**Background**

A university group for agricultural engineering needs a small field robot that drives by itself between rows of young maize. Students test row-following software on it and enter field contests. They bring their own laptop and camera, and repair the robot between runs.

**Goals**
- Follow rows 750 mm apart, turn from one row into the next in one sweep, and back out of a row as well as it goes in.
- Drive at 1 m/s on loose soil, and climb a 1 in 5 bank for up to 20 seconds.
- Keep all four wheels on the ground with a 60 mm clod under one; clear 40 mm.
- Drive for 15 minutes per charge.
- Hold the camera at least 800 mm up, aimed at the ground 1 to 2 m ahead.
- Detect plants close to both ends, in any light.
- Release the laptop without tools.
- Stop within 1 m, by hand on the robot or from a distance.

**Constraints**
- Two robots a year. A middle-priced research tool: cost matters, but quick repair matters more.
- At any steering angle no more than 450 mm wide and 600 mm long; at most 10 kg with the laptop.
- Laptop: 320 x 256 x 32 mm, 2.3 kg, serial and USB ports at its back. Camera: 46 x 54 x 28 mm, two M3 threads 28 mm apart in its back.
- Traction supply 8.4 V, to suit the group's chargers.
- Survive 15 N sideways at the top of the camera's support, 100 N from the laptop thrown forward, 100 N from a palm on the stop control, and 100 N from a stone met head-on.
- Dry fields, dust and sand.
- The maker has a university workshop for metal, wood and plastics, an electronics laboratory and a rapid prototyping service. Outside firms cast, mould, weld, cut sheet, make gears and springs, and treat surfaces; catalogue and hobby dealers deliver within days.

## Design

**Turning inside 750 mm**

To enter the next row in one sweep, the robot's middle must run on a radius of 375 mm or less. I start from a 330 mm wheelbase with kingpins 92 mm from the middle. Steering one axle by 32° gives 330/tan 32° + 92 = 620 mm. Reaching 375 mm that way takes 49°, and the universal joints I can buy swing 39°. Skid steering needs no joints, but drags four tyres sideways through the bed at every turn. So both axles steer: 165/tan 32° + 92 = 356 mm. The running gear is then the same at both ends, which also suits backing out.

The price is scrub. With the tie rod in this place the outer wheel stands at 29°, where 20° would be ideal. The 356 mm holds for the inner wheels.

One standard 2 N m servo steers each axle. On an 18 mm arm it pulls 111 N, which on the knuckle's 27 mm arm makes 3 N m straight ahead. At the 10 kg limit a tyre carries 25 N; friction of 0.8 at its 45 mm offset asks 0.9 N m, or 1.8 N m for two. A 100 N stone at one tyre makes 4.5 N m, more than the servo holds, so its arm is a sprung servo saver. Lugs on the axle stop the inner wheel at 33.5°, before the joints bind.

**Pull, and where the torque goes**

I take rolling resistance in loose soil as a fifth of the weight. At 10 kg that is 20 N on the level and about 38 N on the bank. One 540 motor would give 12 N continuously, so two drive one gearbox. Motors in the wheels would avoid the shafts, but would put four gearboxes in the dirt.

The reduction is 72/17 × 53/17 × 42/14 = 39.6. At 10,500 rpm on 8.4 V the 164 mm tyres run at 2.3 m/s unloaded. After 15 % losses the pull is 25 N at the rated 0.03 N m per motor and 57 N at the controller's limit of 0.07 N m.

The first wheel is acetal, since each motor pinion loads it with only 14 N. In the second stage the layshaft carries 0.59 N m, which is 87 N at a 6.8 mm pitch radius and about 35 MPa in the tooth, so that wheel is brass. The output shaft leaves the gearbox at both ends and drives telescopic shafts. There is no centre differential; the axles steer in mirror image to keep in step.

Tyres, differentials, telescopic shafts and dampers are spares for model trucks, which students can replace within days. The axle housings and knuckles are PA12, printed by powder sintering: at two robots a year no mould pays. Printed faces aren't true enough for bevel gears, so one milled aluminium carrier holds all four bearings of pinion and differential, and shims set the mesh. The outer bearings sit in printed seats that are bored 0.08 mm under size for a light press.

**Four wheels on a clod**

A fixed axle and a pivoting one, as on a tractor, would follow the ground, but would hand every blow to the laptop. I hang each axle on four 110 mm links, with two pushrods, rockers and oil dampers. The dampers' 10.5 mm each way gives about 21 mm at the axle.

A 60 mm clod under one wheel tilts that axle 12.4° against the other, about 6.2° for each suspension. Two rockers share a 3 mm torsion bar, which twists 10° and resists roll with about 3 N m. Lifting a wheel takes half the weight at half the track, 43 N × 0.137 m = 5.9 N m. At 24° of twist, dogs on the rockers' spindles meet, with the bar at about 760 MPa; it is spring steel, to be ordered hardened to 1,700 MPa, which yields in shear near 880.

Two laser-cut 3 mm aluminium sides form the frame. The 60 mm wide gearbox, the posts between the links and printed end blocks tie them together.

**Laptop, camera and feelers**

The folded aluminium electronics box carries a deck, and the laptop lies across it on two 4 mm ledges. A printed rail holds its front edge and takes the forward blow. A folded clamp with a horn at each side holds the back, under two thumb screws. With the clamp off and the plugs pulled, the laptop slides out sideways.

A 25 x 1.5 mm aluminium tube carries the camera. A bare mast would nod with every bump, so a 10 mm brace runs from the front rail to its head. The strip above bends 57° from the brace's slope, which aims the camera 30° down. Its lens is about 925 mm up, so the middle of its view meets the ground 925/tan 30° = 1.6 m away, 1.3 m ahead of the front tyres.

For near sensing, infrared rangers are cheap, but sunlight blinds them. I use eight sonars, four in a printed bar at each end: two look ahead and one looks 45° to each side. Polyester mesh keeps sand out.

**Power, leads and stopping**

Seven 3.3 Ah nickel cells drive the motors; at 10 A they last 20 minutes. A separate 6 V pack feeds the servos. Both packs stand outside the frame under releasable ties. The drive leads run inside the frame, through an eye under the front block, so that they stay out of the tyre's reach. Servo leads hang slack between axle and frame. A small board links the laptop's serial port with servos, controller and sonars.

A button on the rear bar or a radio switch drops the relays, and the main relay shorts the motors. Shorted motors only slow the robot: on a firm 1 in 5 bank it would roll on at up to 0.3 m/s, into someone's legs. So a bought brake that springs shut without current stands on the gearbox's front and grips the layshaft. Its 0.4 N m makes 0.4 × 53/17 × 42/14 / 0.082 = 46 N at the tyres, where the bank pulls 10 kg with 19 N. The servo pack holds it open through a converter on the board, behind the servo relay, so a stop or a flat servo pack shuts it. Switched off, the robot has to be carried.

**Putting it together**

Differentials are shimmed to their pinions in the carriers on the bench, then closed in the housings; half shafts and knuckles follow. The brake is screwed to the closed gearbox, and the frame sides close round both. The motors go in through windows in the sides, and their screws are reached through 6 mm holes in the gearbox, so a burnt motor comes out without splitting it, once the battery tray and the rear damper on that side are off. Axles, links, dampers, batteries, box, deck and mast follow, then laptop and wheels. A hatch with four screws under the laptop opens the electronics.

**Against the brief**

- Size: met. 380 x 494 mm straight; at full lock no more than 437 x 573 mm.
- Turn into the next row: met on paper at 356 mm; scrub on soil is to be tested.
- Backing out: drive, steering and sonars are the same at both ends, but the camera looks only ahead. Keeping to the row on sonars alone is to be tested. If that fails, the mast needs a second camera facing back.
- Speed: met by calculation. 20 N of drag leaves about 1.9 m/s.
- Bank: 38 N against 57 N. The controller allows that for 30 s. Grip is to be tested.
- Clod: met by calculation, 3 N m against 5.9 N m.
- Clearance: met. 54 mm under the axle guard, 49 mm under the frame with the dampers at their stops, less the tyres' squash, which may take 9 mm; to be measured.
- Running time: met, 20 minutes at rated current; the servo pack lasts 24 at the 5 A of the board's fuse.
- Camera height and aim: met.
- Near sensing: fitted at both ends; its range among thin stems is to be tested.
- Laptop without tools: met.
- Stopping within 1 m: met by calculation at 1 m/s. Down the bank, 46 N less 19 N slows 10 kg at 2.7 m/s², which takes 0.2 m, and I allow 0.1 m while the brake closes. From the full 2.3 m/s it takes 1.2 m, a miss: the board must cap the speed at 1 m/s, which isn't in the model yet. The radio switch may add 0.7 s at most. To be tested on the level and on a bank, with dust on the brake too.
- Mass: I budget 8.7 kg, 0.2 kg of it for the brake, and the parts may add 0.6 kg. That leaves 0.7 kg for my errors; to be weighed.
- 15 N at the top of the camera's strip, 959 mm up: 15 N × 637 mm gives 16 MPa in the tube, which yields near 170, and 15 N × 761 mm pulls up to about 215 N on one of the screws between box and frame. That is 4 MPa over 5.7 mm of thread, where PA12 shears near 25. They should hold; to be tested. But 15 N × 959 mm = 14 N m tips the robot over, as its weight resists with 85 N × 0.137 m = 12 N m. Whether it must survive the fall is to be asked of the group.
- Laptop, 100 N: the rail's two deck screws alone would take 50 N each, and four more screws help. The rail's 3 mm web bends with at most 100 × 30 / (184 × 3²/6) = 11 MPa, where PA12 yields near 45. Met.
- Palm, 100 N: 38 mm in front of the wall it pulls 190 N on each of two screws, again 4 MPa in the thread, which should hold. I expect the button to sink about 2 mm; to be tested.
- Stone, 100 N: the guard bears on the servo's shelf. A blow low on the guard is to be tested.
- Dust: the gearbox and axles close tightly but have no lip seals. To be tested, and not for mud.
- 8.4 V supply: met. Cost: not costed; to be priced before release.

One more weakness is my own choice: the pushrods stand only 40 mm from the middle, so roll is lightly damped and the mast will sway. That stays open: if the picture blurs, the pushrods must move outward.

design.py (build123d, millimetres) builds the pieces and their assembly, and ends with product, the parts list, where each made piece names the folder of its shop programs. Its other words: bodies: what moves as one, the first standing still; joins: how the copies of a body hold; joints: a tree, each at 0 in the pose drawn; stops: copies that meet at the end of a range; loops: pins that close a linkage; couples: gears, screws, belts and cables; rolls: how it runs on the floor; springs: their two ends; cables: drawn only; order: each copy with the way it comes from, and how far; show: about six seconds of the product at work; along: threaded on before the wire is fixed; yearly: how many are made in a year; spec: the ratings, loads, sizes and flows of such a product; drives: what moves each axis. Part 1 of 4:

FILE: design.py
"""Field robot for maize rows: a monster truck chassis with four-wheel drive and steering, a laptop, eight sonars and a camera mast."""

import math

from build123d import *


# Stance. The running gear is the same at both ends; sizes are given for the front one, at -y.
TYRE_D, TYRE_W = 164, 106
TRACK = 274
WHEELBASE = 330
AXLE_Z = TYRE_D / 2
INNER_LOCK = 32  # the outer wheel then stands at 29; it turns from one row into the next, 750 mm away
STOP_LOCK = 33.5  # the inner wheel's angle when the outer knuckle's arm meets its lug on the axle
FRONT_STEER, REAR_STEER = -7, 0
HEAVE = 20  # each way

# Screws and pins
M3_CLEAR, M3_CORE = 3.4, 2.5  # the core hole is tapped in metal, and takes a thread-forming screw in nylon
PILOT, TAPPING_CLEAR = 2.3, 3.2  # for 2.9 mm tapping screws
PIN_FIT, PIN_PLAY = 1.98, 2.1  # reamed for 2 mm hardened dowels, ISO 8734
DOWEL_D = 3  # locates case halves
EDGE = 0.3  # lead-in chamfer
FIT = 0.05  # running clearance, off the shaft
GRIP, METAL_GRIP = 0.08, 0.01  # a bearing's seat is bored this much under size in acetal and nylon, where it holds to 80 C, and in aluminium
PRINT_PLAY = 0.3  # round what lies in a printed pocket

# Ball bearings: bore, outside, width
SHAFT_BEARING = (6, 13, 5)  # 686
WHEEL_BEARING = (8, 16, 5)  # 688
DIFF_BEARING = (10, 19, 5)  # 6800
PINION_BEARING = (6, 19, 6)  # 626, behind the bevel pinion: 640 N when the wheels slip, 950 N static rating
SHAFT_D, SHAFT_SEAT_D, BEARING_W = SHAFT_BEARING[0], SHAFT_BEARING[1] - GRIP, SHAFT_BEARING[2]
WHEEL_SEAT_D = WHEEL_BEARING[1] - GRIP
SHOULDER_D = 8  # bears on a 686's inner ring only
SHAFT_RIB_D, PINION_RIB_D = 11, 16  # they bear on the outer ring only
FLAT = 2  # flats on 6 mm shafts, from the axis

# Wheel
TYRE_WALL, LUGS = 2.2, 20
CARCASS = [(33, 37), (39, 42), (48, 48), (58, 50.5), (68, 48), (74, 41), (77, 22), (78, 0)]  # radius and half width, from the bead to the crown
TREAD = [(33, 37), (48, 48), (58, 52), (68, 53), (76, 49), (79, 40), (81, 22), (TYRE_D / 2, 0)]
LUG_W, LUG_SWEEP, LUG_FOOT_R = 9, 38, 64  # width and sweep are taken round the tyre
RIM_D, RIM_W, RIM_WALL, RIM_LIP = 76, 84, 2, 2
RIM_FLARE_L = 8  # the inner mouth widens over this length, clear of the steering's ball ends
BEAD_W, BEAD_T = 5, 4
RIM_WEB_T, RIM_HOLES, RIM_HOLE_D, RIM_HOLE_R = 4, 8, 10, 24
INSERT_W = 68
HUB_AF, HUB_L, HUB_NOSE_D, HUB_NOSE_L = 14, 8.5, 10, 1  # 14 mm wheel hexagon
HUB_GAP = 0.4  # the hub stands clear of the bearing, so that its cross pin takes the wheel nut's load

# Universal joints: a slotted ball with a barrel, on a pin across a cup
CUP_D, CUP_BORE, CUP_MOUTH, CUP_FLOOR = 14, 10, 2.5, 5.5
CUP_L, CUP_SCREW_AT = 15, 10.5
JOINT_BALL_D, JOINT_TIP = CUP_BORE - 2 * FIT, 4.2
NECK_D, NECK_END, NECK_R = 5, 8, 1.2
SOCKET_D, SOCKET_START, SOCKET_FLOOR = 10, 10.5, 12
HEAD_L, HEAD_PIN_AT, NOSE_L = 21.5, 16.5, 0.5
SLOT_W, JOINT_SWING = 2.2, 40  # the pin swings this far each way in the ball's slot
BARREL_D, BARREL_L = 5, 8
SLEEVE_L, SLEEVE_FLOOR, SLIP_PIN_AT, SLIP_END = 46, 16, 52, 58
SLIP_IN, SLIP_OUT = 4, 7

# Knuckle and stub axle, from the kingpin outward
KINGPIN_X = 92
KNUCKLE_D, KNUCKLE_IN, KNUCKLE_OUT, KNUCKLE_RIB_D = 22, 8.5, 21.5, 13.5
EAR_W, EAR_LOW, EAR_TOP, EAR_BACK = 12, 8, 16, 14
ARM, ARM_BOSS_D, ARM_BOSS_H, ARM_T = Vector(4.5, -27), 9, 9, 16  # the arm leans outward, so that the inner wheel turns further
STUB_PIN_AT, STUB_SHANK, STUB_END, STUB_THREAD = 26, 29.5, 43, 5
KINGPIN_D, KINGPIN_L, KINGPIN_THREAD, KINGPIN_PLAY = 4, 6, 7.5, 0.2

# Axle housing, about its own middle, +y toward the gearbox
TUBE_D, TUBE_BORE = 19, 7
SHELL = [(-22, 11.5), (-20, 13), (-15, 23.7), (0, 23.7), (13, 18), (20, 13), (22, 11.5)]  # along the axle, radius
SHELL_ROOM = [(-12, 21.8), (-2, 21.8), (9, 16), (12, 15)]
SHELL_X, FLANGE_H, FLANGE_T, COVER_GRIP, COLLAR_D, COLLAR_L = 23, 42, 10.5, 7, 30, 7
COVER_SCREWS = [(x, z) for x in (-18.5, 18.5) for z in (-17, 17)]
PINION_BACK, NOSE_END, NOSE_WALL = 23.5, 37, 2
CARRIER_W, CARRIER_H, CARRIER_FRONT, CARRIER_GAP = 40, 25, -7.5, 24.4  # from flat bar
CARRIER_SCREWS, CARRIER_THREAD = (-15, 15), 9
YOKE_X, YOKE_T = 72, 8
STOP_LUG_T, STOP_LUG_FOOT, STOP_LUG_TIP, STOP_LUG_OVER = 10, 22, 4, 3
TUBE_SEAT = KINGPIN_X - HEAD_L - BEARING_W  # the shoulder behind the half shaft's bearing
CHEEK_T, CHEEK_R, TOWER_T = 3, 5, 8
LOWER_BALL = Vector(38, 14, -17)
UPPER_BALL = Vector(8, 6, 32)
PUSH_BALL = Vector(40, 13, 15)

# Bevel gears and differential
BEVEL_M, BEVEL_FACE, DIFF_FACE = 1, 6, 3
PINION_Z, RING_Z, SIDE_Z, SPIDER_Z = 14, 42, 14, 10
DIFF_D, DIFF_BORE, DIFF_ROOM, DIFF_END, DIFF_SEAT = 28, 20, 7.8, 11.5, 12
DIFF_SHOULDER_D, DIFF_SHAFT_BORE = 12.5, 6.1
SPIDER_BACK, SIDE_HUB_D, SIDE_HUB_END, THRUST_T = 9, 8, 11, 0.2
SPIDER_SEAT = SPIDER_BACK + FIT + THRUST_T
DIFF_SCREW_R, DIFF_SCREW_D, DIFF_SCREW_DEEP, DIFF_PIN_D = 12, 2, 7.5, 3
SHIM_BORE, SHIM_T = 13, 0.5  # DIN 988; a thicker one on one side and a thinner on the other set the mesh
CLIP_AT, CLIP_T, CLIP_GROOVE_D, CLIP_GROOVE_W = DIFF_SEAT + BEARING_W + SHIM_T, 1, 20, 1.1  # DIN 472
HALF_SHAFT_D, HALF_SHAFT_X, HALF_SHAFT_FLAT = SHAFT_D - 0.02, 2.5, 9.5  # a push fit in its bearing
HALF_SHAFT_L = KINGPIN_X - SOCKET_FLOOR - HALF_SHAFT_X

# Steering servo of the standard size, on the axle cover
SERVO_L, SERVO_W, SERVO_UP, SERVO_DOWN, SERVO_AXIS = 40.4, 20, 10, 26.7, 10.1
SERVO_EARS, SERVO_EAR_T, SERVO_HOLES = 54.5, 2.5, (49.5, 10)
SERVO_COLLAR, SERVO_SPLINE_D, SERVO_SPLINE_TOP = 11.6, 5.9, 15.4
SERVO_BOOT_D, SERVO_BOOT_L, SERVO_BOOT_Z, SERVO_NOTCH_D = 4, 2.5, 4 - SERVO_DOWN, 6
SERVO_Y, SHELF_TOP, SHELF_T, SHELF_X, SHELF_END = -41.5, 5, 9, 30, -61
SAVER_D, SAVER_LOW, SAVER_H, SAVER_R, SAVER_ARM_T = 14, 12.1, 8, 18, 4

# Axle guard
GUARD_W, GUARD_T, GUARD_TOP, GUARD_LOW, GUARD_BACK = 84, 3, 32, -28, -35
GUARD_SCREWS = [(-25, 14), (25, 14)]

# Ball ends and rods
BALL_D, BALL_W, EYE_D, EYE_T, END_L, END_D, END_THREAD = 7, 8, 10.5, 3, 14, 6, 8.5
STUD_L = 7.5
LINK_L, LINK_D, ROD_D, POST_D, POST_THREAD = 110, 6, 4, 8, 11

# Frame
FRAME_X, FRAME_T = 30, 3  # inner face
FRAME_OUT = FRAME_X + FRAME_T
FRAME_LOW, FRAME_TOP, FRAME_END, FRAME_NOSE = 70, 198, 172, 150
LINK_X, LOWER_Z, UPPER_Z = FRAME_X - BALL_W / 2, 76, 116
BLOCK_Y = 135
BLOCK_SIDE_SCREWS = [(143, 189), (164, 159)]
BLOCK_TOP_SCREWS = [(-12, 144), (12, 144)]
LEAD_CLIP = Vector(22, -156, 144)
LEAD_WAY, LEAD_WAY_D = Vector(-18, -FRAME_END, 184), 10  # the battery's leads go in through the block's face
LEAD_EYE, LEAD_EYE_D, LEAD_EYE_BORE, LEAD_EYE_L = Vector(-22, -150, 146), 10, 6.6, 8  # holds them up under the block

# Rockers, anti-roll bars and dampers
ROCKER_T, ROCKER_X, ROCKER_Y, ROCKER_Z = 5, 34, -104, 166
ROCKER_LONG, ROCKER_SHORT, ROCKER_RISE, ROCKER_HUB_R, ROCKER_END_R = 48, 24, 6, 7, 4.5
TORSION_D, TORSION_HEAD_D, TORSION_HEAD_L, TORSION_R = 3, 5, 5, 3
TORSION_L = 2 * (ROCKER_X + ROCKER_T)
TORSION_TWIST = 24  # 14 degrees of roll; the bar then carries 4 N m at 760 MPa, and the spindles' dogs meet; a wheel lifts at 20
SPINDLE_D, DOG_L, DOG_PLAY = 8, 4, 0.2
DOG_FACE = SPINDLE_D / 2 * math.sin(math.radians(TORSION_TWIST / 2))
PIVOT_TUBE_D, PIVOT_SPIGOT_D = 14, 12
DAMPER_X = ROCKER_X + ROCKER_T + BALL_W / 2
DAMPER_FOOT = Vector(DAMPER_X, -78, 92)
DAMPER_D, DAMPER_BORE, DAMPER_L, GLAND_L = 13, 9, 36, 6  # a model truck's oil damper, 80 mm between its eyes at mid stroke
CAP_D, CAP_T, CAP_PLUG_L, PISTON_T = 16.5, 3, 5, 4
SEAT_T, SEAT_SPIGOT = 1.5, 1
SPRING_WIRE, SPRING_D, SPRING_COILS, SPRING_PRELOAD = 1.4, 16.5, 5.5, 13
DAMPER_STROKE = (DAMPER_L - GLAND_L - CAP_PLUG_L - PISTON_T) / 2  # each way

# Gearbox, about the output shaft
GEARBOX_Z = 96
FAST_M, MOTOR_Z, SPUR_Z = 0.6, 17, 72
SLOW_M, LAY_Z, OUTPUT_Z = 0.8, 17, 53
BACKLASH = 0.08
LAY_UP = SLOW_M * (LAY_Z + OUTPUT_Z) / 2
MOTOR_X, MOTOR_TURN = 19, 32  # each motor is turned so that its screws lie clear of the spur wheel
MOTOR_UP = LAY_UP + math.sqrt((FAST_M * (MOTOR_Z + SPUR_Z) / 2) ** 2 - MOTOR_X ** 2)
CASE_LOW, CASE_TOP, CASE_Y, CASE_ROOM, CASE_R = -25, 65, 16.5, 10, 6
WHEEL_ROOM_D, HUB_ROOM_D, LAY_FLOOR, CASE_PILOT_L = 45.6, 18, 15.3, 8.5
CASE_SCREWS = [(-25, 10), (25, 10), (-20, -19), (20, -19), (0, 59)]
CASE_DOWELS = [(-25.5, 18.5), (25.5, 18.5)]
KEY_WAY_D = 6  # holes through the case, clear of the gears, to the motors' screws
CASE_SIDE_SCREWS = [(y, z) for y in (-8, 8) for z in (-12, 58)]
SLOW_FACE, FAST_FACE = (-9.5, -2), (3.5, 9)  # along the shafts
GEAR_HUB_D, GEAR_HUB_L, GEAR_PIN_AT = 14, 5, 1
OUTPUT_JOINT_Y, OUTPUT_END, OUTPUT_FLAT = 32, 25.5, 8
MAGNET_R, MAGNET_D, MAGNET_T, HALL_D, HALL_PITCH = 13, 30, 2, 5, 0.5  # 32 poles on two channels: a count every 2.7 mm of travel, with its direction
BRAKE_D, BRAKE_L, BRAKE_SCREWS = 37, 26, (-15, 15)  # on the gearbox's front; it springs shut without current
BRAKE_DISC_D, BRAKE_DISC_T, BRAKE_HUB_D, BRAKE_HUB_L, BRAKE_HUB_END = 24, 3, 10, 6, 9  # its disc floats on the layshaft's flat; the hub ends this far from the gearbox
MOTOR_PLATE_T = 2.5
MOTOR_D, MOTOR_L, MOTOR_BOSS_D, MOTOR_BOSS_H, MOTOR_SHAFT_D, MOTOR_SHAFT_L, MOTOR_HOLES = 35.8, 50, 13, 4.5, 3.175, 13, 25  # 540 size
MOTOR_THREAD_L, MOTOR_DRAW = 4, 16.5
MOTOR_WINDOW = [(CASE_Y, 14.6), (29, 14.6), (34, 18.6), (87, 18.6), (93, 14)]  # in the frame: along it, and half its height
MOTOR_PINION_FACE, MOTOR_PINION_L, MOTOR_PINION_HUB_D = 6, 11, 8.6
MOTOR_RPM, MOTOR_RATED, MOTOR_PEAK = 10500, 0.03, 0.07  # the 12 V winding on 8.4 V; N m at 4.8 A and at the controller's limit of 10 A each
# 39.6 to 1 to the wheels: 2.3 m/s unloaded, 25 N of pull rated and 57 N at the limit, which is 1.8 N m on a bevel pinion at the most

# Folded sheet
SHEET_T, SHEET_R = 1.5, 1.5
BEND = SHEET_T + SHEET_R

# Battery packs, one on each side of the frame, on a saddle over the gearbox
PACK_X, PACK_W, PACK_H, PACK_CORNER, PACK_R = -80, 70, 48, 15, 10  # seven upright sub-C cells, six round one
SERVO_PACK_X, SERVO_PACK_L, SERVO_PACK_W, SERVO_PACK_H, SERVO_PACK_R = 66, 46, 56, 33, 3  # five AA cells, two on three
TRAY_Z, TRAY_LOW, TRAY_W, TRAY_LIP = GEARBOX_Z + CASE_TOP, 143, 51, 14
TRAY_X, TRAY_ENDS = 38, (-121, 92)  # inside the saddle's walls, and outside its lips
TRAY_WINDOW_H, TRAY_PLAY = 31, 0.5  # in the frame
TRAY_SCREWS = [(-18, -8), (18, 8)]
TRAY_PAD_W, TRAY_PAD_L, TRAY_PAD_T = 40, 46, 3
PACK_Z = TRAY_LOW + SHEET_T + TRAY_PAD_T
TIE_W, TIE_T, STRAP_PITCH, END_TIE_X = 4.8, 1.2, 16, 79

# Electronics box and deck
BOX_W, BOX_L, BOX_H, BOX_FLANGE = 118, 310, 58, 15
TAB_L, TAB_LOW, TAB_TOP, RIVET_HOLE = 17, 5, 52, 3.1  # the end walls wrap round the side walls
RIVETS = [(y, z) for y in (-144, 144) for z in (14, 44)]
DECK_W, DECK_T = 184, 2
DECK_Z = FRAME_TOP + BOX_H + DECK_T
DECK_SCREW_X, DECK_SCREW_Y, FOOT_SCREW_Y = 66, -136, (116, 144)
CLINCH_HOLE = 4.2
GROMMET_D, GROMMET_BORE, SMALL_BORE = 14, 8, 4  # after wiring, silicone closes what the leads leave open
PLUG_GROMMET_D, PLUG_GROMMET_BORE = 20, 8  # it is slit, and its hole passes the link plug
FLOOR_WAYS = {"front": (15, -122), "rear": (-15, 122), "motors": (12, 92), "battery": (-16, -122)}
PLUG_WAY = (22, 25)  # across the front wall, above the floor
SERIAL_WAY, FUSE_AT, PANEL_HOLE = (120, 38), (-84, 36), 16.2  # along the left wall, above the floor
FUSE_TABS, FUSE_TAB_TIP = (15, 29), 7.4
HATCH_W, HATCH_L, HATCH_Y, HATCH_LAP = 106, 198, -21, 8
HATCH_SCREWS = [(x, y) for x in (-DECK_SCREW_X, DECK_SCREW_X) for y in (-85, 43)]
BOARD_AT, BOARD_W, BOARD_L, BOARD_T, BOARD_RISE = (10, -75), 80, 74, 1.6, 8
BOARD_HOLES = [(x, y) for x in (-36, 36) for y in (-33, 33)]
SOCKETS = {"front sonars": (-23, -32), "hall": (-8, -32), "brake": (-4, -32), "front servo": (6, -32), "supply": (22, -31), "receiver": (35, -8), "stop": (35, 9),
           "rear sonars": (22, 32), "laptop": (7, 32), "rear servo": (-7, 32), "controller": (-21, 32), "relay": (-35, 10)}  # on the board

# Laptop; it lies a little to the right
LAPTOP_W, LAPTOP_L, LAPTOP_AT = 320, 256, (10, -24)
LAPTOP_FEET, LAPTOP_BASE, LAPTOP_RIM, LAPTOP_H = 2, 17, 22, 32
LAPTOP_FRONT, LAPTOP_BACK = LAPTOP_AT[1] - LAPTOP_L / 2, LAPTOP_AT[1] + LAPTOP_L / 2
LEDGE_T, FRONT_LEDGE, BACK_LEDGE = 4, 21, 16  # it slides in sideways on two ledges, which keep its feet off the deck
LAPTOP_Z = DECK_Z + LEDGE_T - LAPTOP_FEET
SUNK = 0.4  # screw heads under the front ledge's face
PAD_L, PAD_W, PAD_T = 140, 8, 5  # firm sponge
GUIDE_SQUEEZE, CLAMP_SQUEEZE = 0.3, 1.6  # 14 N under the front rail, 75 N under the clamp
LIP_Z, LIP_T, LIP_REACH = LAPTOP_Z + LAPTOP_H + PAD_T - GUIDE_SQUEEZE, 3, 11
CLAMP_T, CLAMP_Z, CLAMP_LIP_Z, CLAMP_LIP_W = 2, 281, LAPTOP_Z + LAPTOP_H + PAD_T - CLAMP_SQUEEZE, 150
CLAMP_FROM, CLAMP_TO, CLAMP_PLAY, HORN_W, HORN_TIP = 110, 124, 0.3, 8, 86
CLAMP_BEND = LAPTOP_BACK + CLAMP_PLAY + 2 * CLAMP_T
THUMB_SCREWS, THUMB_CLEAR, THUMB_INSERT = [(-90, 117), (90, 117)], 4.5, (4, 5, 8)
SERIAL_PORT, SERIAL_SHELL, SERIAL_HOOD = Vector(-60, LAPTOP_BACK, 271.5), (17, 8.4, 6), (33, 15, 38)  # DE-9; wide, high, long
USB_PORT, USB_SHELL, USB_HOOD = Vector(-31, LAPTOP_BACK, 270), (12, 4.5, 9), (16, 8, 30)  # USB type A
SERIAL_EXIT = 28

# Sonar bars, about the middle of their lower back edge
BAR_W, BAR_L, BAR_H, BAR_WING, BAR_WALL, BAR_Z = 184, 50, 44, 32, 2, 237
BAR_SCREWS, BAR_WAY = [(-44, 10), (44, 10)], (-25, 8.5)
BAR_RIB_X, BAR_RIB_BACK, BAR_RIB_FRONT = 48, 24, 5  # ribs lead a blow on the stop button from the front wall to the screws; they slope under the sonars' way in
BAR_WAY_SIZE, BAR_BUSH, BAR_BUSH_HOLE = (15, 8, 2), (18, 11, 3.5), (18.4, 11.4, 3.7)  # wide, high, corner; it passes a four-way JST XH plug
BAR_CHEEK_T, BAR_CHEEK_L, BAR_CHEEK_SCREW = 2.5, 15, (-8, 21)
LID_SCREWS = [(-62, -7), (62, -7), (0, -44.5)]
SONAR_W, SONAR_H, SONAR_T, SONAR_CAN_D, SONAR_CAN_L, SONAR_PITCH = 43, 20, 1.6, 16, 12, 24
SONAR_X, SONAR_Z, SONAR_MOUTH_D, SONAR_COLLAR_D, SONAR_COLLAR_L = 24, 22, 14.5, 20, 6
GRILLE_W, GRILLE_H, GRILLE_T, GRILLE_SUNK = 104, 30, 2.5, 1
GRILLE_SLOTS, GRILLE_PITCH, GRILLE_BAR, GRILLE_SLOT_H = 12, 8, 2, 22  # the bars leave three quarters of each mouth open
SCREEN, WING_SCREEN, SCREEN_T, SCREEN_R = (97, 24), (40.5, 20), 0.5, 1  # open-weave polyester passes the sound and keeps the sand out
RAIL_L, RAIL_Z = 18, BAR_Z + BAR_H + SHEET_T
STOP_LID_T, STOP_Y, STOP_H, STOP_TOWER_D = 2.5, -38, 46, 28  # the stop button stands on the rear bar, behind the mast
AERIAL, AERIAL_AT = (56, 10, 1), (-46, -24)  # under the nylon lid, outside all metal

# Mast, brace and camera
MAST_D, MAST_WALL, MAST_Y, MAST_TOP = 25, 1.5, 130, 845
FOOT_T, FOOT_X, GUSSET_X, FOOT_END, FOOT_SOCKET_D, FOOT_H, FOOT_BOLT = LEDGE_T, 96, 80, 152, 33, 64, 50
BRACE_D, BRACE_WALL, BRACE_L, BRACE_LEAN = 10, 1, 606, 27
BRACE_BOLT_AT, BRACE_SCREW_AT, BRACE_SCREW_X = 15, 596, 12.5
BRACE_FOOT = Vector(0, -170, 289)
MAST_HEAD_W, MAST_HEAD_LOW, MAST_SCREW_Z = 30, 822, 836
STRIP_W, STRIP_T, STRIP_FROM, STRIP_LOW, STRIP_R, STRIP_TURN, STRIP_HIGH = 30, 2, 586, 48, 35, 57, 78
STRIP_SHOULDER, STRIP_NECK, STRIP_SLOPE = 19, (-13, 10), 10  # across: it flares on the right along the curve, and then narrows over that length
STRIP_SCREWS = [(x, s) for x in (-9.5, 9.5) for s in (19, 40)]
CAMERA_W, CAMERA_H, CAMERA_L, CAMERA_AT, CAMERA_SCREWS = 46, 54, 28, 56, (-14, 14)

# Leads and plugs
POWER_D, WIRE_D, CORE_D, SERIAL_D, CAMERA_LEAD_D = 3, 2, 1.2, 3.2, 5
PLUG_L, PLUG_POLES = 42, 6
PACK_PLUG_TOP, PACK_PLUG_LEAN, LINK_PLUG_TOP = (-90, -52, 206), 28, (27, -184, 216)
LEAD_SAG, LEAD_RISE = 34, Vector(-37, -190, 154)  # the battery's leads sag from their plug, run inside the frame, out of the tyre's reach, and rise before it

X, Y, Z = Vector(1, 0, 0), Vector(0, 1, 0), Vector(0, 0, 1)
UP, DOWN = (Align.CENTER, Align.CENTER, Align.MIN), (Align.CENTER, Align.CENTER, Align.MAX)
CUT = Mode.SUBTRACT


def sin(degrees):
    return math.sin(math.radians(degrees))


def cos(degrees):
    return math.cos(math.radians(degrees))


def frame(at, way, across=None):
    """A place with its z along way, and its x as near to across as can be."""
    way = Vector(way).normalized()
    across = Vector(across) if across else (Y if abs(way.X) > 0.9 else X)
    return Location(Plane(Vector(at), x_dir=across - way * across.dot(way), z_dir=way))


def link_pivot(ball, height):
    """Where a link from that ball on the axle meets the frame."""
    ball = ball + AXLE
    return Vector(LINK_X, ball.Y + math.sqrt(LINK_L ** 2 - (ball.X - LINK_X) ** 2 - (ball.Z - height) ** 2), height)


# Places and lengths that follow from the sizes
AXLE = Vector(0, -WHEELBASE / 2, AXLE_Z)
LOWER_PIVOT, UPPER_PIVOT = link_pivot(LOWER_BALL, LOWER_Z), link_pivot(UPPER_BALL, UPPER_Z)
PUSH_TOP = Vector(DAMPER_X, ROCKER_Y - ROCKER_LONG, ROCKER_Z)
DAMPER_TOP = Vector(DAMPER_X, ROCKER_Y + ROCKER_SHORT, ROCKER_Z + ROCKER_RISE)
PUSHROD_L = (PUSH_TOP - AXLE - PUSH_BALL).length
DAMPER_EYES = (DAMPER_TOP - DAMPER_FOOT).length
DAMPER_ROD_L = DAMPER_EYES - 2 * END_L - CAP_T - CAP_PLUG_L - DAMPER_STROKE - PISTON_T - SEAT_T - SEAT_SPIGOT
SPRING_L = DAMPER_EYES - 2 * END_L - CAP_T - SEAT_T
PINION_JOINT, OUTPUT_JOINT = AXLE + Y * (NOSE_END + CUP_L), Vector(0, -OUTPUT_JOINT_Y, GEARBOX_Z)
PROP_L = (PINION_JOINT - OUTPUT_JOINT).length
ARM_BALL_Z = ARM_BOSS_H + BALL_W / 2
SERVO_AT = Vector(SERVO_L / 2 - SERVO_AXIS, SERVO_Y, SHELF_TOP)
SAVER_BALL = Vector(0, SAVER_R, SAVER_LOW + SAVER_ARM_T + BALL_W / 2)
TIE_L = 2 * (KINGPIN_X + ARM.X)
DRAG_L = (SERVO_AT + SAVER_BALL - Vector(-TIE_L / 2, ARM.Y, ARM_BALL_Z)).length
RIM_WEB = KINGPIN_X + KNUCKLE_OUT + HUB_L - TRACK / 2  # the web's inner face, from the wheel's middle
BRACE_WAY, BRACE_FRONT = Vector(0, sin(BRACE_LEAN), cos(BRACE_LEAN)), Vector(0, -cos(BRACE_LEAN), sin(BRACE_LEAN))
STRIP_START = BRACE_FOOT + BRACE_WAY * STRIP_FROM + BRACE_FRONT * (BRACE_D / 2)


# Features that many pieces share; each works on the piece that is being built

def boss(d, start, end, mode=Mode.ADD):
    start, end = Vector(start), Vector(end)
    with Locations(frame(start, end - start)):
        Cylinder(d / 2, (end - start).length, align=UP, mode=mode)


def bore(d, start, end):
    boss(d, start, end, CUT)


def seat(d, mouth, floor, lead_in=EDGE):
    """A bore with a lead-in at its mouth."""
    bore(d, mouth, floor)
    with Locations(frame(mouth, Vector(floor) - Vector(mouth))):
        Cone(d / 2 + lead_in, d / 2, lead_in, align=UP, mode=CUT)


def cross_hole(d, at, way=X):
    bore(d, Z * at - way * 20, Z * at + way * 20)


def block(xs, ys, zs, mode=Mode.ADD):
    with Locations((sum(xs) / 2, sum(ys) / 2, sum(zs) / 2)):
        Box(abs(xs[1] - xs[0]), abs(ys[1] - ys[0]), abs(zs[1] - zs[0]), mode=mode)


def outline(plane, points, radius=0):
    with BuildSketch(plane) as shape:
        with BuildLine():
            Polyline(*points, close=True)
        make_face()
        if radius:
            fillet(shape.vertices(), radius)
    return shape.sketch


def turned(*points, mode=Mode.ADD):
    """Revolves a half section of (radius, z) about z."""
    revolve(outline(Plane.XZ, points), Axis.Z, mode=mode)


def lever(plane, a, radius_a, b, radius_b):
    """Two circles and the tangents between them."""
    a, b = Vector(a), Vector(b)
    way = (b - a).normalized()
    turn = math.degrees(math.acos((radius_a - radius_b) / (b - a).length))
    left, right = way.rotate(Axis.Z, turn), way.rotate(Axis.Z, -turn)
    with BuildSketch(plane) as shape:
        with BuildLine():
            ThreePointArc(a + left * radius_a, a - way * radius_a, a + right * radius_a)
            Line(a + right * radius_a, b + right * radius_b)
            ThreePointArc(b + right * radius_b, b + way * radius_b, b + left * radius_b)
            Line(b + left * radius_b, a + left * radius_a)
        make_face()
    return shape.sketch


def folded(plane, points, thickness=SHEET_T):
    """The section of folded sheet along its middle line; the inner radius is one thickness."""
    with BuildSketch(plane) as shape:
        with BuildLine():
            FilletPolyline(*points, radius=1.5 * thickness)
        trace(line_width=thickness)
    return shape.sketch


def flank(module, teeth, height):
    """Half the angle, in degrees, that an involute tooth covers at that height above the pitch circle."""
    pitch_r = module * teeth / 2
    pressure = math.acos(min(1, pitch_r * cos(20) / (pitch_r + height)))
    involute = lambda a: math.tan(a) - a
    return math.degrees((math.pi * module - 2 * BACKLASH) / 4 / pitch_r + involute(math.radians(20)) - involute(pressure))


def spur_teeth(module, teeth, at):
    """A spur gear's outline at that height, with a tooth on +x."""
    pitch_r = module * teeth / 2
    root, foot = -1.25 * module, max(-1.25 * module, pitch_r * (cos(20) - 1))
    heights = [foot + (module - foot) * k / 4 for k in range(5)]
    spot = lambda height, angle: ((pitch_r + height) * cos(angle), (pitch_r + height) * sin(angle))
    with BuildSketch(Plane.XY.offset(at)) as shape:
        with BuildLine():
            for middle in (360 * k / teeth for k in range(teeth)):
                wide = flank(module, teeth, foot)
                for side in (-1, 1):
                    Spline(*[spot(h, middle + side * flank(module, teeth, h)) for h in heights])
                    if foot > root:
                        Line(spot(root, middle + side * wide), spot(foot, middle + side * wide))
                tip = flank(module, teeth, module)
                ThreePointArc(spot(module, middle - tip), spot(module, middle), spot(module, middle + tip))
                ThreePointArc(spot(root, middle + wide), spot(root, middle + 180 / teeth), spot(root, middle + 360 / teeth - wide))
        make_face()
    return shape.sketch


def bevel_teeth(teeth, mate, face, back):
    """A straight bevel gear with its apex at the origin, its back at z = back and a tooth on +x."""
    cone = math.degrees(math.atan2(teeth, mate))
    length, virtual = BEVEL_M * math.hypot(teeth, mate) / 2, teeth / cos(cone)
    toe, root = 1 - face / length, -1.15 * BEVEL_M
    spot = lambda h, side=0: Vector(length * sin(cone) + h * cos(cone), side, length * cos(cone) - h * sin(cone))
    half = [(h, (BEVEL_M * virtual / 2 + h) * sin(flank(BEVEL_M, virtual, h))) for h in (root - 0.2, -0.35, 0.25, 0.85)]
    heel = [spot(h, w) for h, w in half] + [spot(h, -w) for h, w in reversed(half)]
    tooth = Solid.make_loft([Wire.make_polygon([p * f for p in heel]) for f in (toe, 1)], ruled=True)
    low, sunk = spot(root), spot(root - 0.4)
    turned((0, sunk.Z * toe), (sunk.X * toe - 0.1, sunk.Z * toe), (low.X * toe - 0.1, low.Z * toe - 0.1 * low.Z / low.X), (low.X, low.Z), (low.X, back), (0, back))
    with PolarLocations(0, teeth):
        add(tooth)


# Wheel

def tyre_section(half, inset=0):
    """The filled cross section through those (radius, z), from the bead to the crown, or that far inside them."""
    points = [Vector(r, z) for r, z in half] + [Vector(r, -z) for r, z in reversed(half[:-1])]
    curve = Edge.make_spline(points)
    points = [curve @ (k / 28) + (curve % (k / 28)).cross(Z) * inset for k in range(29)]
    with BuildSketch() as shape:
        with BuildLine():
            Spline(*points)
            Line(points[-1], points[0])
        make_face()
    return shape.sketch


def tyre_lug():
    """It sweeps back from the middle and wraps over the shoulder."""
    envelope, under = tyre_section(TREAD), tyre_section(CARCASS, TYRE_WALL / 2)
    nose, tail, edge = LUG_SWEEP / 2 + 1.5, 4 - LUG_SWEEP / 2, TYRE_W / 2 + 2
    with BuildPart() as lug:
        with BuildSketch(Plane.YZ.offset(50)):
            with BuildLine():
                ThreePointArc((nose, 0), (-2, edge / 2), (tail, edge))
                Line((tail, edge), (tail - 0.8 * LUG_W, edge))
                ThreePointArc((tail - 0.8 * LUG_W, edge), (-2 - LUG_W, edge / 2), (nose - LUG_W, 0))
                Line((nose - LUG_W, 0), (nose, 0))
            make_face()
        extrude(amount=TYRE_D / 2, dir=X)
        with BuildSketch(Plane.XZ.rotated((0, 0, -45))):
            add(envelope)
            add(under, mode=CUT)
            Rectangle(2 * LUG_FOOT_R, 2 * TYRE_W, mode=CUT)
        revolve(axis=Axis.Z, revolution_arc=90, mode=Mode.INTERSECT)
    return lug.part


def make_tyre():  # the model truck's own, moulded in one piece
    skin, room, lug, bead = tyre_section(CARCASS), tyre_section(CARCASS, TYRE_WALL), tyre_lug(), RIM_W / 2 - RIM_LIP
    other_lug = lug.mirror(Plane.XY).rotate(Axis.Z, 180 / LUGS)
    with BuildPart() as tyre:
        with BuildSketch(Plane.XZ):
            add(skin)
            add(room, mode=CUT)
            Rectangle(RIM_D + 2 * RIM_LIP + 0.6, TYRE_W, mode=CUT)
            with Locations(*[(RIM_D / 2 + BEAD_T / 2, side * (bead - BEAD_W / 2)) for side in (-1, 1)]):
                Rectangle(BEAD_T, BEAD_W)
            with Locations(*[(RIM_D / 2 + RIM_LIP + 1.8, side * bead) for side in (-1, 1)]):
                Rectangle(3, 4)  # ties the bead to the side wall
        revolve(axis=Axis.Z)
        with PolarLocations(0, LUGS):
            add([lug, other_lug])
    return tyre.part


def make_foam_insert():  # it comes in the tyre and backs its crown
    room = tyre_section(CARCASS, TYRE_WALL + 0.1)
    with BuildPart() as insert:
        with BuildSketch(Plane.XZ):
            add(room)
            Rectangle(TYRE_D, INSERT_W, mode=Mode.INTERSECT)
            Rectangle(RIM_D, TYRE_W, mode=CUT)
        revolve(axis=Axis.Z)
    return insert.part


def make_rim():
    seat_r, bore_r, end, face = RIM_D / 2, RIM_D / 2 - RIM_WALL, RIM_W / 2, RIM_WEB + RIM_WEB_T
    lip = [(bore_r, end - 1), (bore_r + 1, end), (seat_r + RIM_LIP - 0.6, end), (seat_r + RIM_LIP, end - 0.6), (seat_r + RIM_LIP, end - RIM_LIP), (seat_r, end - RIM_LIP)]
    with BuildPart() as rim:
        turned(*lip, *[(r, -z) for r, z in reversed(lip[1:])], (bore_r, RIM_FLARE_L - end))
        turned((0, RIM_WEB - 6.5), (11, RIM_WEB - 6.5), (15, RIM_WEB), (seat_r - 1, RIM_WEB), (seat_r - 1, face + 26), (bore_r - 2, face + 23), (bore_r - 2, face + 3), (bore_r - 5, face), (0, face))  # web and step of the dish
        with BuildSketch(Plane.XY.offset(RIM_WEB)):
            RegularPolygon(HUB_AF / 2 + 0.1, 6, major_radius=False)
        extrude(amount=-HUB_L, mode=CUT)
        Hole(STUB_THREAD / 2 + 0.15)
        with PolarLocations(RIM_HOLE_R, RIM_HOLES):
            Hole(RIM_HOLE_D / 2)
    return rim.part


def make_wheel_hub():
    with BuildPart() as hub:
        with BuildSketch():
            RegularPolygon(HUB_AF / 2, 6, major_radius=False)
        extrude(amount=HUB_L)
        turned((0, HUB_GAP), (HUB_NOSE_D / 2, HUB_GAP), (HUB_NOSE_D / 2, HUB_NOSE_L), (9, HUB_NOSE_L), (9, HUB_L - 2), (HUB_AF / 2, HUB_L), (0, HUB_L), mode=Mode.INTERSECT)
        seat(WHEEL_BEARING[0], Z * HUB_GAP, Z * HUB_L)
        cross_hole(PIN_PLAY, STUB_PIN_AT - KNUCKLE_OUT, Y)
    return hub.part


# Shafts and universal joints. The propeller shafts are a model truck's spares, and their heads and barrels serve at the wheels too; half shafts and stub axles are made to suit the track

def make_stub_axle():
    r, thread = WHEEL_BEARING[0] / 2, STUB_THREAD / 2
    with BuildPart() as stub:
        turned((0, -CUP_MOUTH), (CUP_D / 2 - EDGE, -CUP_MOUTH), (CUP_D / 2, EDGE - CUP_MOUTH), (CUP_D / 2, KNUCKLE_IN - NOSE_L), (HUB_NOSE_D / 2, KNUCKLE_IN - NOSE_L), (HUB_NOSE_D / 2, KNUCKLE_IN), (r, KNUCKLE_IN),
               (r, STUB_SHANK - EDGE), (r - EDGE, STUB_SHANK), (thread, STUB_SHANK), (thread, STUB_END - 0.6), (thread - 0.6, STUB_END), (0, STUB_END))
        seat(CUP_BORE, -Z * CUP_MOUTH, Z * CUP_FLOOR)
        cross_hole(PIN_FIT, 0, Y)
        cross_hole(PIN_FIT, STUB_PIN_AT, Y)
    return stub.part


def make_drive_cup():
    with BuildPart() as cup:
        turned((0, CUP_MOUTH), (CUP_D / 2 - EDGE, CUP_MOUTH), (CUP_D / 2, CUP_MOUTH - EDGE), (CUP_D / 2, NOSE_L - CUP_L), (SHOULDER_D / 2, NOSE_L - CUP_L), (SHOULDER_D / 2, -CUP_L), (0, -CUP_L))
        seat(CUP_BORE, Z * CUP_MOUTH, -Z * CUP_FLOOR)
        seat(SHAFT_D, -Z * CUP_L, (0, 0, 0))
        cross_hole(PIN_FIT, 0, Y)
        bore(4, -Z * CUP_SCREW_AT, Y * CUP_D - Z * CUP_SCREW_AT)  # M4
    return cup.part


def joint_ball():
    """The slotted ball, its neck and the start of the socket behind it."""
    with BuildPart() as ball:
        with BuildSketch(Plane.XZ) as section:
            Circle(JOINT_BALL_D / 2)
            Polygon((0, 0), (0, -SOCKET_START), (SOCKET_D / 2, -SOCKET_START), (NECK_D / 2, -NECK_END), (NECK_D / 2, 0), align=None)
            Polygon((0, JOINT_TIP), (0, -SOCKET_START), (SOCKET_D, -SOCKET_START), (SOCKET_D, JOINT_TIP), align=None, mode=Mode.INTERSECT)
            fillet([corner for corner in section.vertices() if abs(corner.X - NECK_D / 2) < 0.01], NECK_R)
        revolve(axis=Axis.Z)
        for side in (-1, 1):
            with BuildSketch(Plane.XZ.rotated((side * JOINT_SWING, 0, 0))), Locations((0, JOINT_BALL_D / 2)):
                SlotCenterToCenter(JOINT_BALL_D, SLOT_W, rotation=90)
            extrude(amount=JOINT_BALL_D, both=True, mode=CUT)
        cross_hole(BARREL_D, 0)
    return ball.part


def make_joint_head():
    with BuildPart() as head:
        add(joint_ball())
        boss(SOCKET_D, -Z * SOCKET_START, Z * (NOSE_L - HEAD_L))
        boss(SHOULDER_D, Z * (NOSE_L - HEAD_L), -Z * HEAD_L)
        seat(SHAFT_D, -Z * HEAD_L, -Z * (SOCKET_FLOOR - 0.6))
        cross_hole(PIN_FIT, -HEAD_PIN_AT)
    return head.part


def make_slip_sleeve():
    pin = PROP_L - SLIP_PIN_AT
    with BuildPart() as sleeve:
        add(joint_ball())
        boss(SOCKET_D, -Z * SOCKET_START, -Z * SLEEVE_L)
        seat(SHAFT_D, -Z * SLEEVE_L, -Z * SLEEVE_FLOOR)
        with BuildSketch(Plane.YZ):
            SlotCenterPoint((0, -pin - (SLIP_OUT - SLIP_IN) / 2), (0, -pin - SLIP_OUT), SLOT_W)  # drives the pin and ends its travel
        extrude(amount=SOCKET_D, both=True, mode=CUT)
    return sleeve.part


def plain_shaft(d, length):
    turned((0, 0), (d / 2 - EDGE, 0), (d / 2, EDGE), (d / 2, length - EDGE), (d / 2 - EDGE, length), (0, length))


def make_slip_shaft():
    with BuildPart() as shaft:
        plain_shaft(SHAFT_D - FIT, SLIP_END - SOCKET_FLOOR)
        for at in (HEAD_PIN_AT, SLIP_PIN_AT):
            cross_hole(PIN_FIT, at - SOCKET_FLOOR)
    return shaft.part


def make_joint_barrel():
    with BuildPart() as barrel:
        plain_shaft(BARREL_D - FIT, BARREL_L)
        cross_hole(PIN_PLAY, BARREL_L / 2)
    return barrel.part


def make_half_shaft():
    with BuildPart() as shaft:
        plain_shaft(HALF_SHAFT_D, HALF_SHAFT_L)
        block((FLAT, SHAFT_D), (-SHAFT_D, SHAFT_D), (0, HALF_SHAFT_FLAT), CUT)  # keys the side gear
        cross_hole(PIN_FIT, KINGPIN_X - HEAD_PIN_AT - HALF_SHAFT_X)
    return shaft.part


# Differential and bevel stage: a model truck's spare, sold as one kit of case, gears, thrust washers, ring gear and pinion shaft

def diff_screws():
    return [Vector(DIFF_SCREW_R * cos(a), DIFF_SCREW_R * sin(a)) for a in (45, 135, 225, 315)]


def diff_journal():
    r, end = DIFF_BEARING[0] / 2, DIFF_SEAT + BEARING_W
    turned((0, DIFF_END), (DIFF_SHOULDER_D / 2, DIFF_END), (DIFF_SHOULDER_D / 2, DIFF_SEAT), (r, DIFF_SEAT), (r, end - EDGE), (r - EDGE, end), (0, end))
    seat(DIFF_SHAFT_BORE, Z * end, (0, 0, 0))
    bore(SIDE_HUB_D + 2 * FIT, (0, 0, 0), Z * (SIDE_HUB_END + 0.2))


def make_diff_case():
    with BuildPart() as case:
        turned((0, -DIFF_ROOM), (DIFF_D / 2 - EDGE, -DIFF_ROOM), (DIFF_D / 2, EDGE - DIFF_ROOM), (DIFF_D / 2, DIFF_END - 1), (DIFF_D / 2 - 1, DIFF_END), (0, DIFF_END))
        diff_journal()
        with BuildSketch():
            Circle(DIFF_BORE / 2)
            Rectangle(2 * SPIDER_SEAT, 2 * DIFF_BORE, mode=Mode.INTERSECT)  # flat seats for the spiders' washers
        extrude(amount=DIFF_ROOM, both=True, mode=CUT)
        cross_hole(DIFF_PIN_D - 0.02, 0)
        for at in diff_screws():
            bore(DIFF_SCREW_D, at - Z * DIFF_ROOM, at + Z * (DIFF_SCREW_DEEP - DIFF_ROOM))  # M2
    return case.part


def make_ring_gear():
    with BuildPart() as gear:
        bevel_teeth(RING_Z, PINION_Z, BEVEL_FACE, DIFF_END)
        diff_journal()
        bore(DIFF_D + 0.04, (0, 0, 0), Z * DIFF_ROOM)  # centres the case, which the gear closes
        for at in diff_screws():
            with Locations(at + Z * DIFF_END):
                CounterBoreHole(1.1, 2.1, DIFF_SCREW_D)
    return gear.part


def make_bevel_pinion():
    end = NOSE_END + CUP_L - CUP_FLOOR - 1
    with BuildPart() as pinion:
        bevel_teeth(PINION_Z, RING_Z, BEVEL_FACE, PINION_BACK - NOSE_L)
        boss(SHOULDER_D, Z * (PINION_BACK - NOSE_L), Z * PINION_BACK)
        boss(SHAFT_D, Z * PINION_BACK, Z * end)
        chamfer(pinion.edges().group_by(Axis.Z)[-1], EDGE)
        block((FLAT, SHAFT_D), (-SHAFT_D, SHAFT_D), (NOSE_END + 1, end), CUT)
    return pinion.part


def make_side_gear():
    back = DIFF_ROOM - THRUST_T - FIT
    with BuildPart() as gear:
        bevel_teeth(SIDE_Z, SPIDER_Z, DIFF_FACE, back)
        boss(SIDE_HUB_D, Z * back, Z * SIDE_HUB_END)  # centres it in the case
        with BuildSketch():
            Circle(SHAFT_D / 2)
            with Locations((FLAT + 0.03 + SHAFT_D / 2, 0)):
                Rectangle(SHAFT_D, SHAFT_D, mode=CUT)
        extrude(amount=SIDE_HUB_END, mode=CUT)
        with Locations(Z * SIDE_HUB_END):
            Cone(FLAT - 0.1, SHAFT_D / 2 + 0.4, 1.5, align=DOWN, mode=CUT)  # leads the half shaft in
    return gear.part


def make_spider_gear():
    with BuildPart() as gear:
        bevel_teeth(SPIDER_Z, SIDE_Z, DIFF_FACE, SPIDER_BACK)
        Hole(DIFF_PIN_D / 2 + 0.03)
    return gear.part


# Axle

def along_axle(points, mode=Mode.ADD):
    """Revolves (x, radius) about the axle."""
    revolve(outline(Plane.XY, [(points[0][0], 0), *points, (points[-1][0], 0)]), Axis.X, mode=mode)


def diff_shell(side):
    """The half of the round shell on that side of the axle's middle, with its flange."""
    along_axle(SHELL)
    block((-50, 50), (0, -side * 50), (-50, 50), CUT)
    extrude(outline(Plane.XZ, [(x * SHELL_X, z * FLANGE_H / 2) for x, z in ((-1, -1), (1, -1), (1, 1), (-1, 1))], 3), FLANGE_T, dir=Y * side)


def diff_room():
    x, z = CARRIER_W / 2 + PRINT_PLAY / 2, CARRIER_H / 2 + PRINT_PLAY / 2
    along_axle(SHELL_ROOM, CUT)
    block((-x, x), (CARRIER_FRONT - PRINT_PLAY, NOSE_END), (-z, z), CUT)
    bore(CLIP_GROOVE_D + 2 * PRINT_PLAY, -X * x, X * x)
    bore(TUBE_BORE, -X * YOKE_X, X * YOKE_X)


def make_bevel_carrier():  # it has all four seats of pinion and differential, so that no printed face sets the mesh
    end = CARRIER_W / 2
    with BuildPart() as carrier:
        block((-end, end), (CARRIER_FRONT, NOSE_END), (-CARRIER_H / 2, CARRIER_H / 2))
        block((-CARRIER_GAP / 2, CARRIER_GAP / 2), (CARRIER_FRONT, PINION_BACK), (-CARRIER_H, CARRIER_H), CUT)
        for side in (-1, 1):
            seat(DIFF_BEARING[1] + METAL_GRIP, X * side * end, (0, 0, 0))  # a push fit; it is open at the front, where the bare journal goes in
            bore(CLIP_GROOVE_D, X * side * (CLIP_AT + CLIP_T - CLIP_GROOVE_W), X * side * (CLIP_AT + CLIP_T))
        seat(PINION_BEARING[1] - METAL_GRIP, Y * PINION_BACK, Y * (PINION_BACK + PINION_BEARING[2]))
        bore(PINION_RIB_D, Y * PINION_BACK, Y * (PINION_BACK + PINION_BEARING[2] + NOSE_L))
        seat(SHAFT_BEARING[1] - METAL_GRIP, Y * NOSE_END, Y * (NOSE_END - BEARING_W))
        bore(SHAFT_RIB_D, Y * PINION_BACK, Y * NOSE_END)
        for x in CARRIER_SCREWS:
            bore(3, (x, NOSE_END, 0), (x, NOSE_END - CARRIER_THREAD, 0))  # M3
    return carrier.part


def make_axle_housing():
    top = EAR_TOP + KINGPIN_L - KINGPIN_PLAY
    stop = X * (KINGPIN_X - ARM_BOSS_D / 2) + ARM.rotate(Axis.Z, tied_angle(-STOP_LOCK))
    lug = [(stop.X, 0), (stop.X, stop.Y - STOP_LUG_OVER), (stop.X - STOP_LUG_TIP, stop.Y - STOP_LUG_OVER), (stop.X - STOP_LUG_FOOT, 0)]
    with BuildPart() as housing:
        diff_shell(1)
        with BuildSketch(Plane.XZ):
            RectangleRounded(2 * SHELL_X, CARRIER_H + 2 * SHELL_X - CARRIER_W, 3)
        extrude(amount=-NOSE_END - NOSE_WALL)
        extrude(lever(Plane.YZ, (12, 14), 11.5, (UPPER_BALL.Y, UPPER_BALL.Z), CHEEK_R - 0.5), TOWER_T / 2, both=True)
        for side in (-1, 1):
            boss(TUBE_D, X * side * (SHELL_X - 1), X * side * (YOKE_X + YOKE_T))
            along_axle([(side * (SHELL_X - 1), COLLAR_D / 2), (side * (SHELL_X + 1), COLLAR_D / 2), (side * (SHELL_X + COLLAR_L), TUBE_D / 2)])
            yoke = [(YOKE_X - 8, 6), (YOKE_X + 5, top), (KINGPIN_X, top), (KINGPIN_X, EAR_TOP + KINGPIN_PLAY), (YOKE_X + YOKE_T + 3, EAR_TOP + KINGPIN_PLAY), (YOKE_X + YOKE_T, 12)]
            extrude(outline(Plane.XZ, [(side * x, z) for x, z in yoke] + [(side * x, -z) for x, z in reversed(yoke)]), EAR_W / 2, both=True)
            extrude(outline(Plane.XY, [(side * x, y) for x, y in lug]), STOP_LUG_T / 2, both=True)  # the steering's stop
            for up in (-1, 1):
                boss(EAR_W, (side * KINGPIN_X, 0, up * (EAR_TOP + KINGPIN_PLAY)), (side * KINGPIN_X, 0, up * top))
            bore(KINGPIN_D + PRINT_PLAY, (side * KINGPIN_X, 0, -top), (side * KINGPIN_X, 0, top))
            for ball in (LOWER_BALL, PUSH_BALL):
                for cheek in (-1, 1):
                    extrude(lever(Plane.YZ.offset(side * ball.X + cheek * (BALL_W + CHEEK_T) / 2), (0, 0), 8.5, (ball.Y, ball.Z), CHEEK_R), CHEEK_T / 2, both=True)
                bore(M3_CLEAR - 0.2, (side * (ball.X - 8), ball.Y, ball.Z), (side * (ball.X + 8), ball.Y, ball.Z))
            bore(SHAFT_RIB_D, X * side * (TUBE_SEAT - 2), X * side * TUBE_SEAT)  # room for a puller's claws
            seat(SHAFT_BEARING[1] + 2 * PRINT_PLAY, X * side * (YOKE_X + YOKE_T), X * side * (TUBE_SEAT + BEARING_W), 0.5)
            seat(SHAFT_SEAT_D, X * side * (TUBE_SEAT + BEARING_W), X * side * TUBE_SEAT)
        block((-SHELL_X - 0.2, SHELL_X + 0.2), (-50, 0), (-50, 50), CUT)  # where the cover sits
        diff_room()
        for d, x in ((CUP_D + 1, 0), *[(M3_CLEAR, x) for x in CARRIER_SCREWS]):
            bore(d, (x, NOSE_END, 0), (x, NOSE_END + NOSE_WALL, 0))
        bore(M3_CLEAR - 0.2, (-TOWER_T, UPPER_BALL.Y, UPPER_BALL.Z), (TOWER_T, UPPER_BALL.Y, UPPER_BALL.Z))
        for x, z in COVER_SCREWS:
            bore(PILOT, (x, 0, z), (x, FLANGE_T, z))
    return housing.part


def servo_screws():
    return [Vector(x * SERVO_HOLES[0] / 2, SERVO_Y + y * SERVO_HOLES[1] / 2, SHELF_TOP) for x in (-1, 1) for y in (-1, 1)]

def make_axle_cover():
    half = [(SHELL_X, -4), (SHELL_X, -16), (SHELF_X, -24), (SHELF_X, SHELF_END)]
    with BuildPart() as cover:
        diff_shell(-1)
        extrude(outline(Plane.XY.offset(SHELF_TOP), half + [(-x, y) for x, y in reversed(half)]), SHELF_T, dir=-Z)  # the servo's shelf
        block((-SERVO_L / 2 - 0.25, SERVO_L / 2 + 0.25), (SERVO_Y - SERVO_W / 2 - 0.25, SERVO_Y + SERVO_W / 2 + 0.25), (-20, 20), CUT)
        with Locations((SERVO_L / 2 + 1, SERVO_Y)):
            Hole(SERVO_NOTCH_D / 2)  # passes the lead and its boot
        for x, z in GUARD_SCREWS:
            block((x - 3.5, x + 3.5), (SHELF_END, SHELF_END + 8), (SHELF_TOP, z + 4))
            bore(PILOT, (x, SHELF_END, z), (x, SHELF_END + 8, z))
        diff_room()
        for at in servo_screws():
            bore(PILOT, at, at - Z * SHELF_T)
        for x, z in COVER_SCREWS:
            bore(TAPPING_CLEAR, (x, 0, z), (x, -COVER_GRIP, z))
            bore(6.4, (x, -COVER_GRIP, z), (x, -30, z))
    return cover.part


def guard_shell(inset):
    """The guard's outer body, or with an inset the room in it."""
    front, low, wide = SHELF_END - GUARD_T + inset, GUARD_LOW + inset, GUARD_W / 2 - inset
    with BuildPart() as body:
        block((-wide, wide), (front, GUARD_BACK + inset), (low, GUARD_TOP + 6 + inset))
        fillet(body.edges().filter_by(Axis.X).group_by(Axis.Z)[0].sort_by(Axis.Y)[0], 14 - inset)
        fillet([e for e in body.edges() if abs(e.center().X) > wide - 0.1 and e.center().Y < GUARD_BACK - 1 and e.center().Z < GUARD_TOP], 5 - inset)
    return body.part


def make_axle_guard():
    half = [(GUARD_W / 2 + 1, GUARD_LOW - 3), (GUARD_W / 2 + 1, GUARD_TOP - 9), (GUARD_W / 2 - 8, GUARD_TOP), (12, GUARD_TOP), (9, GUARD_TOP + 5)]
    outer, room = guard_shell(0), guard_shell(GUARD_T)
    with BuildPart() as guard:
        add(outer)
        add(room, mode=CUT)
        extrude(outline(Plane.XZ, half + [(-x, z) for x, z in reversed(half)], 3), 80, both=True, mode=Mode.INTERSECT)
        extrude(outline(Plane.YZ, [(SHELF_END + 4, GUARD_TOP + 9), (SHELF_END + 4, 12), (GUARD_BACK + 1, GUARD_LOW + 6), (GUARD_BACK + 1, GUARD_TOP + 9)]), GUARD_W, both=True, mode=CUT)  # slopes the cheeks
        for x in (-18, -6, 6, 18):  # skid ribs
            extrude(outline(Plane.YZ.offset(x), [(SHELF_END - 1, 8), (SHELF_END - GUARD_T - 1.2, 4), (SHELF_END - GUARD_T - 1.2, GUARD_LOW + 12), (SHELF_END - 1, GUARD_LOW + 9)]), 1.5, both=True)
        for x, z in GUARD_SCREWS:
            bore(TAPPING_CLEAR, (x, SHELF_END, z), (x, SHELF_END - GUARD_T, z))
    return guard.part


def make_knuckle():
    with BuildPart() as knuckle:
        boss(KNUCKLE_D, X * KNUCKLE_IN, X * KNUCKLE_OUT)
        extrude(outline(Plane.XZ, [(0, EAR_TOP), (EAR_BACK - 3, EAR_TOP), (EAR_BACK + 4, EAR_LOW), (EAR_BACK + 4, -EAR_LOW), (EAR_BACK - 3, -EAR_TOP), (0, -EAR_TOP)]), EAR_W / 2, both=True)
        Cylinder(EAR_W / 2, 2 * EAR_TOP)
        block((-EAR_W, KNUCKLE_IN), (-EAR_W, EAR_W), (-EAR_LOW, EAR_LOW), CUT)  # room for the joint
        extrude(outline(Plane.XY, [(KNUCKLE_IN, -5), (KNUCKLE_IN, -10), (ARM.X - 3.5, ARM.Y + 1.5), (ARM.X + 3.5, ARM.Y - 1.5), (EAR_BACK + 2, -12), (EAR_BACK + 2, -5)]), ARM_T / 2, both=True)
        boss(ARM_BOSS_D, ARM - Z * ARM_BOSS_H, ARM + Z * ARM_BOSS_H)
        seat(WHEEL_SEAT_D, X * KNUCKLE_IN, X * (KNUCKLE_IN + BEARING_W))
        seat(WHEEL_SEAT_D, X * KNUCKLE_OUT, X * (KNUCKLE_OUT - BEARING_W))
        bore(KNUCKLE_RIB_D, X * KNUCKLE_IN, X * KNUCKLE_OUT)
        with Locations((0, 0), ARM):
            Hole(M3_CORE / 2)  # for the thread-forming kingpins and rod screws
    return knuckle.part


# Rods and suspension

def studded_rod(d, length):
    """A rod from z = 0 to length, with an M3 stud beyond each end."""
    top = length + STUD_L
    with BuildPart() as rod:
        turned((0, -STUD_L), (1.1, -STUD_L), (1.5, 0.4 - STUD_L), (1.5, 0), (d / 2, 0), (d / 2, length), (1.5, length), (1.5, top - 0.4), (1.1, top), (0, top))
    return rod.part


def make_link_rod():
    return studded_rod(LINK_D, LINK_L - 2 * END_L)


def make_pushrod():
    return studded_rod(ROD_D, PUSHROD_L - 2 * END_L)


def make_tie_rod():
    return studded_rod(ROD_D, TIE_L - 2 * END_L)


def make_drag_link():
    return studded_rod(ROD_D, DRAG_L - 2 * END_L)


def make_link_post():
    length = 2 * (FRAME_X - BALL_W)
    with BuildPart() as post:
        turned((0, 0), (POST_D / 2 - 1, 0), (POST_D / 2, 1), (POST_D / 2, length - 1), (POST_D / 2 - 1, length), (0, length))
        bore(3, (0, 0, 0), Z * POST_THREAD)  # M3
        bore(3, Z * length, Z * (length - POST_THREAD))
    return post.part


def make_rocker():
    with BuildPart() as rocker:
        for end in ((-ROCKER_LONG, 0), (ROCKER_SHORT, ROCKER_RISE)):
            extrude(lever(Plane.XY, (0, 0), ROCKER_HUB_R, end, ROCKER_END_R), ROCKER_T, dir=Z)
        with Locations((-ROCKER_LONG, 0), (ROCKER_SHORT, ROCKER_RISE)):
            Hole(1.5)  # M3
        Hole(SPINDLE_D / 2 - 0.01)
        cross_hole(PIN_FIT, ROCKER_T / 2, Y)
    return rocker.part


def make_torsion_bar(waist=TORSION_D):  # the anti-roll spring, pinned to a rocker at each end
    rise = (TORSION_HEAD_D - waist) / 2
    start = TORSION_HEAD_L + math.sqrt(rise * (2 * TORSION_R - rise))
    with BuildPart() as bar:
        plain_shaft(TORSION_HEAD_D, TORSION_L)
        with BuildSketch(Plane.XZ), Locations((waist / 2 + TORSION_R, TORSION_L / 2)):
            SlotCenterToCenter(TORSION_L - 2 * start, 2 * TORSION_R, rotation=90)
        revolve(axis=Axis.Z, mode=CUT)
        for at in (ROCKER_T / 2, TORSION_L - ROCKER_T / 2):
            cross_hole(PIN_FIT, at, Y)
    return bar.part


def make_rocker_spindle(d=SPINDLE_D):  # it carries a rocker, so that the bar inside is only twisted
    shoulder = (TORSION_L - DOG_L) / 2
    length = shoulder + DOG_L - DOG_PLAY
    with BuildPart() as spindle:
        plain_shaft(d, length)
        seat(TORSION_HEAD_D + 2 * FIT, (0, 0, 0), Z * length)
        block((-SPINDLE_D, DOG_FACE), (-SPINDLE_D, SPINDLE_D), (shoulder, length), CUT)  # leaves the dog
        cross_hole(PIN_FIT, ROCKER_T / 2, Y)
    return spindle.part


def make_pivot_tube():  # shut in between the frame sides
    r, end = PIVOT_SPIGOT_D / 2 - FIT / 2, ROCKER_X - 0.2
    half = [(PIVOT_TUBE_D / 2, FRAME_X), (r, FRAME_X), (r, end - EDGE), (r - EDGE, end), (0, end)]
    with BuildPart() as tube:
        turned(*[(r, -z) for r, z in reversed(half)], *half)
        for side in (-1, 1):
            seat(SPINDLE_D + 2 * FIT, Z * side * end, (0, 0, 0))
    return tube.part


def make_spring_seat():
    with BuildPart() as spring_seat:
        turned((0, 0), (CAP_D / 2 - EDGE, 0), (CAP_D / 2, EDGE), (CAP_D / 2, SEAT_T), (DAMPER_D / 2, SEAT_T), (DAMPER_D / 2, SEAT_T + SEAT_SPIGOT), (0, SEAT_T + SEAT_SPIGOT))
        Hole(1.55)
    return spring_seat.part


def make_coil_spring():
    with BuildPart() as spring:
        Cylinder(SPRING_D / 2, SPRING_L, align=UP)
        Hole(SPRING_D / 2 - SPRING_WIRE)
    return spring.part
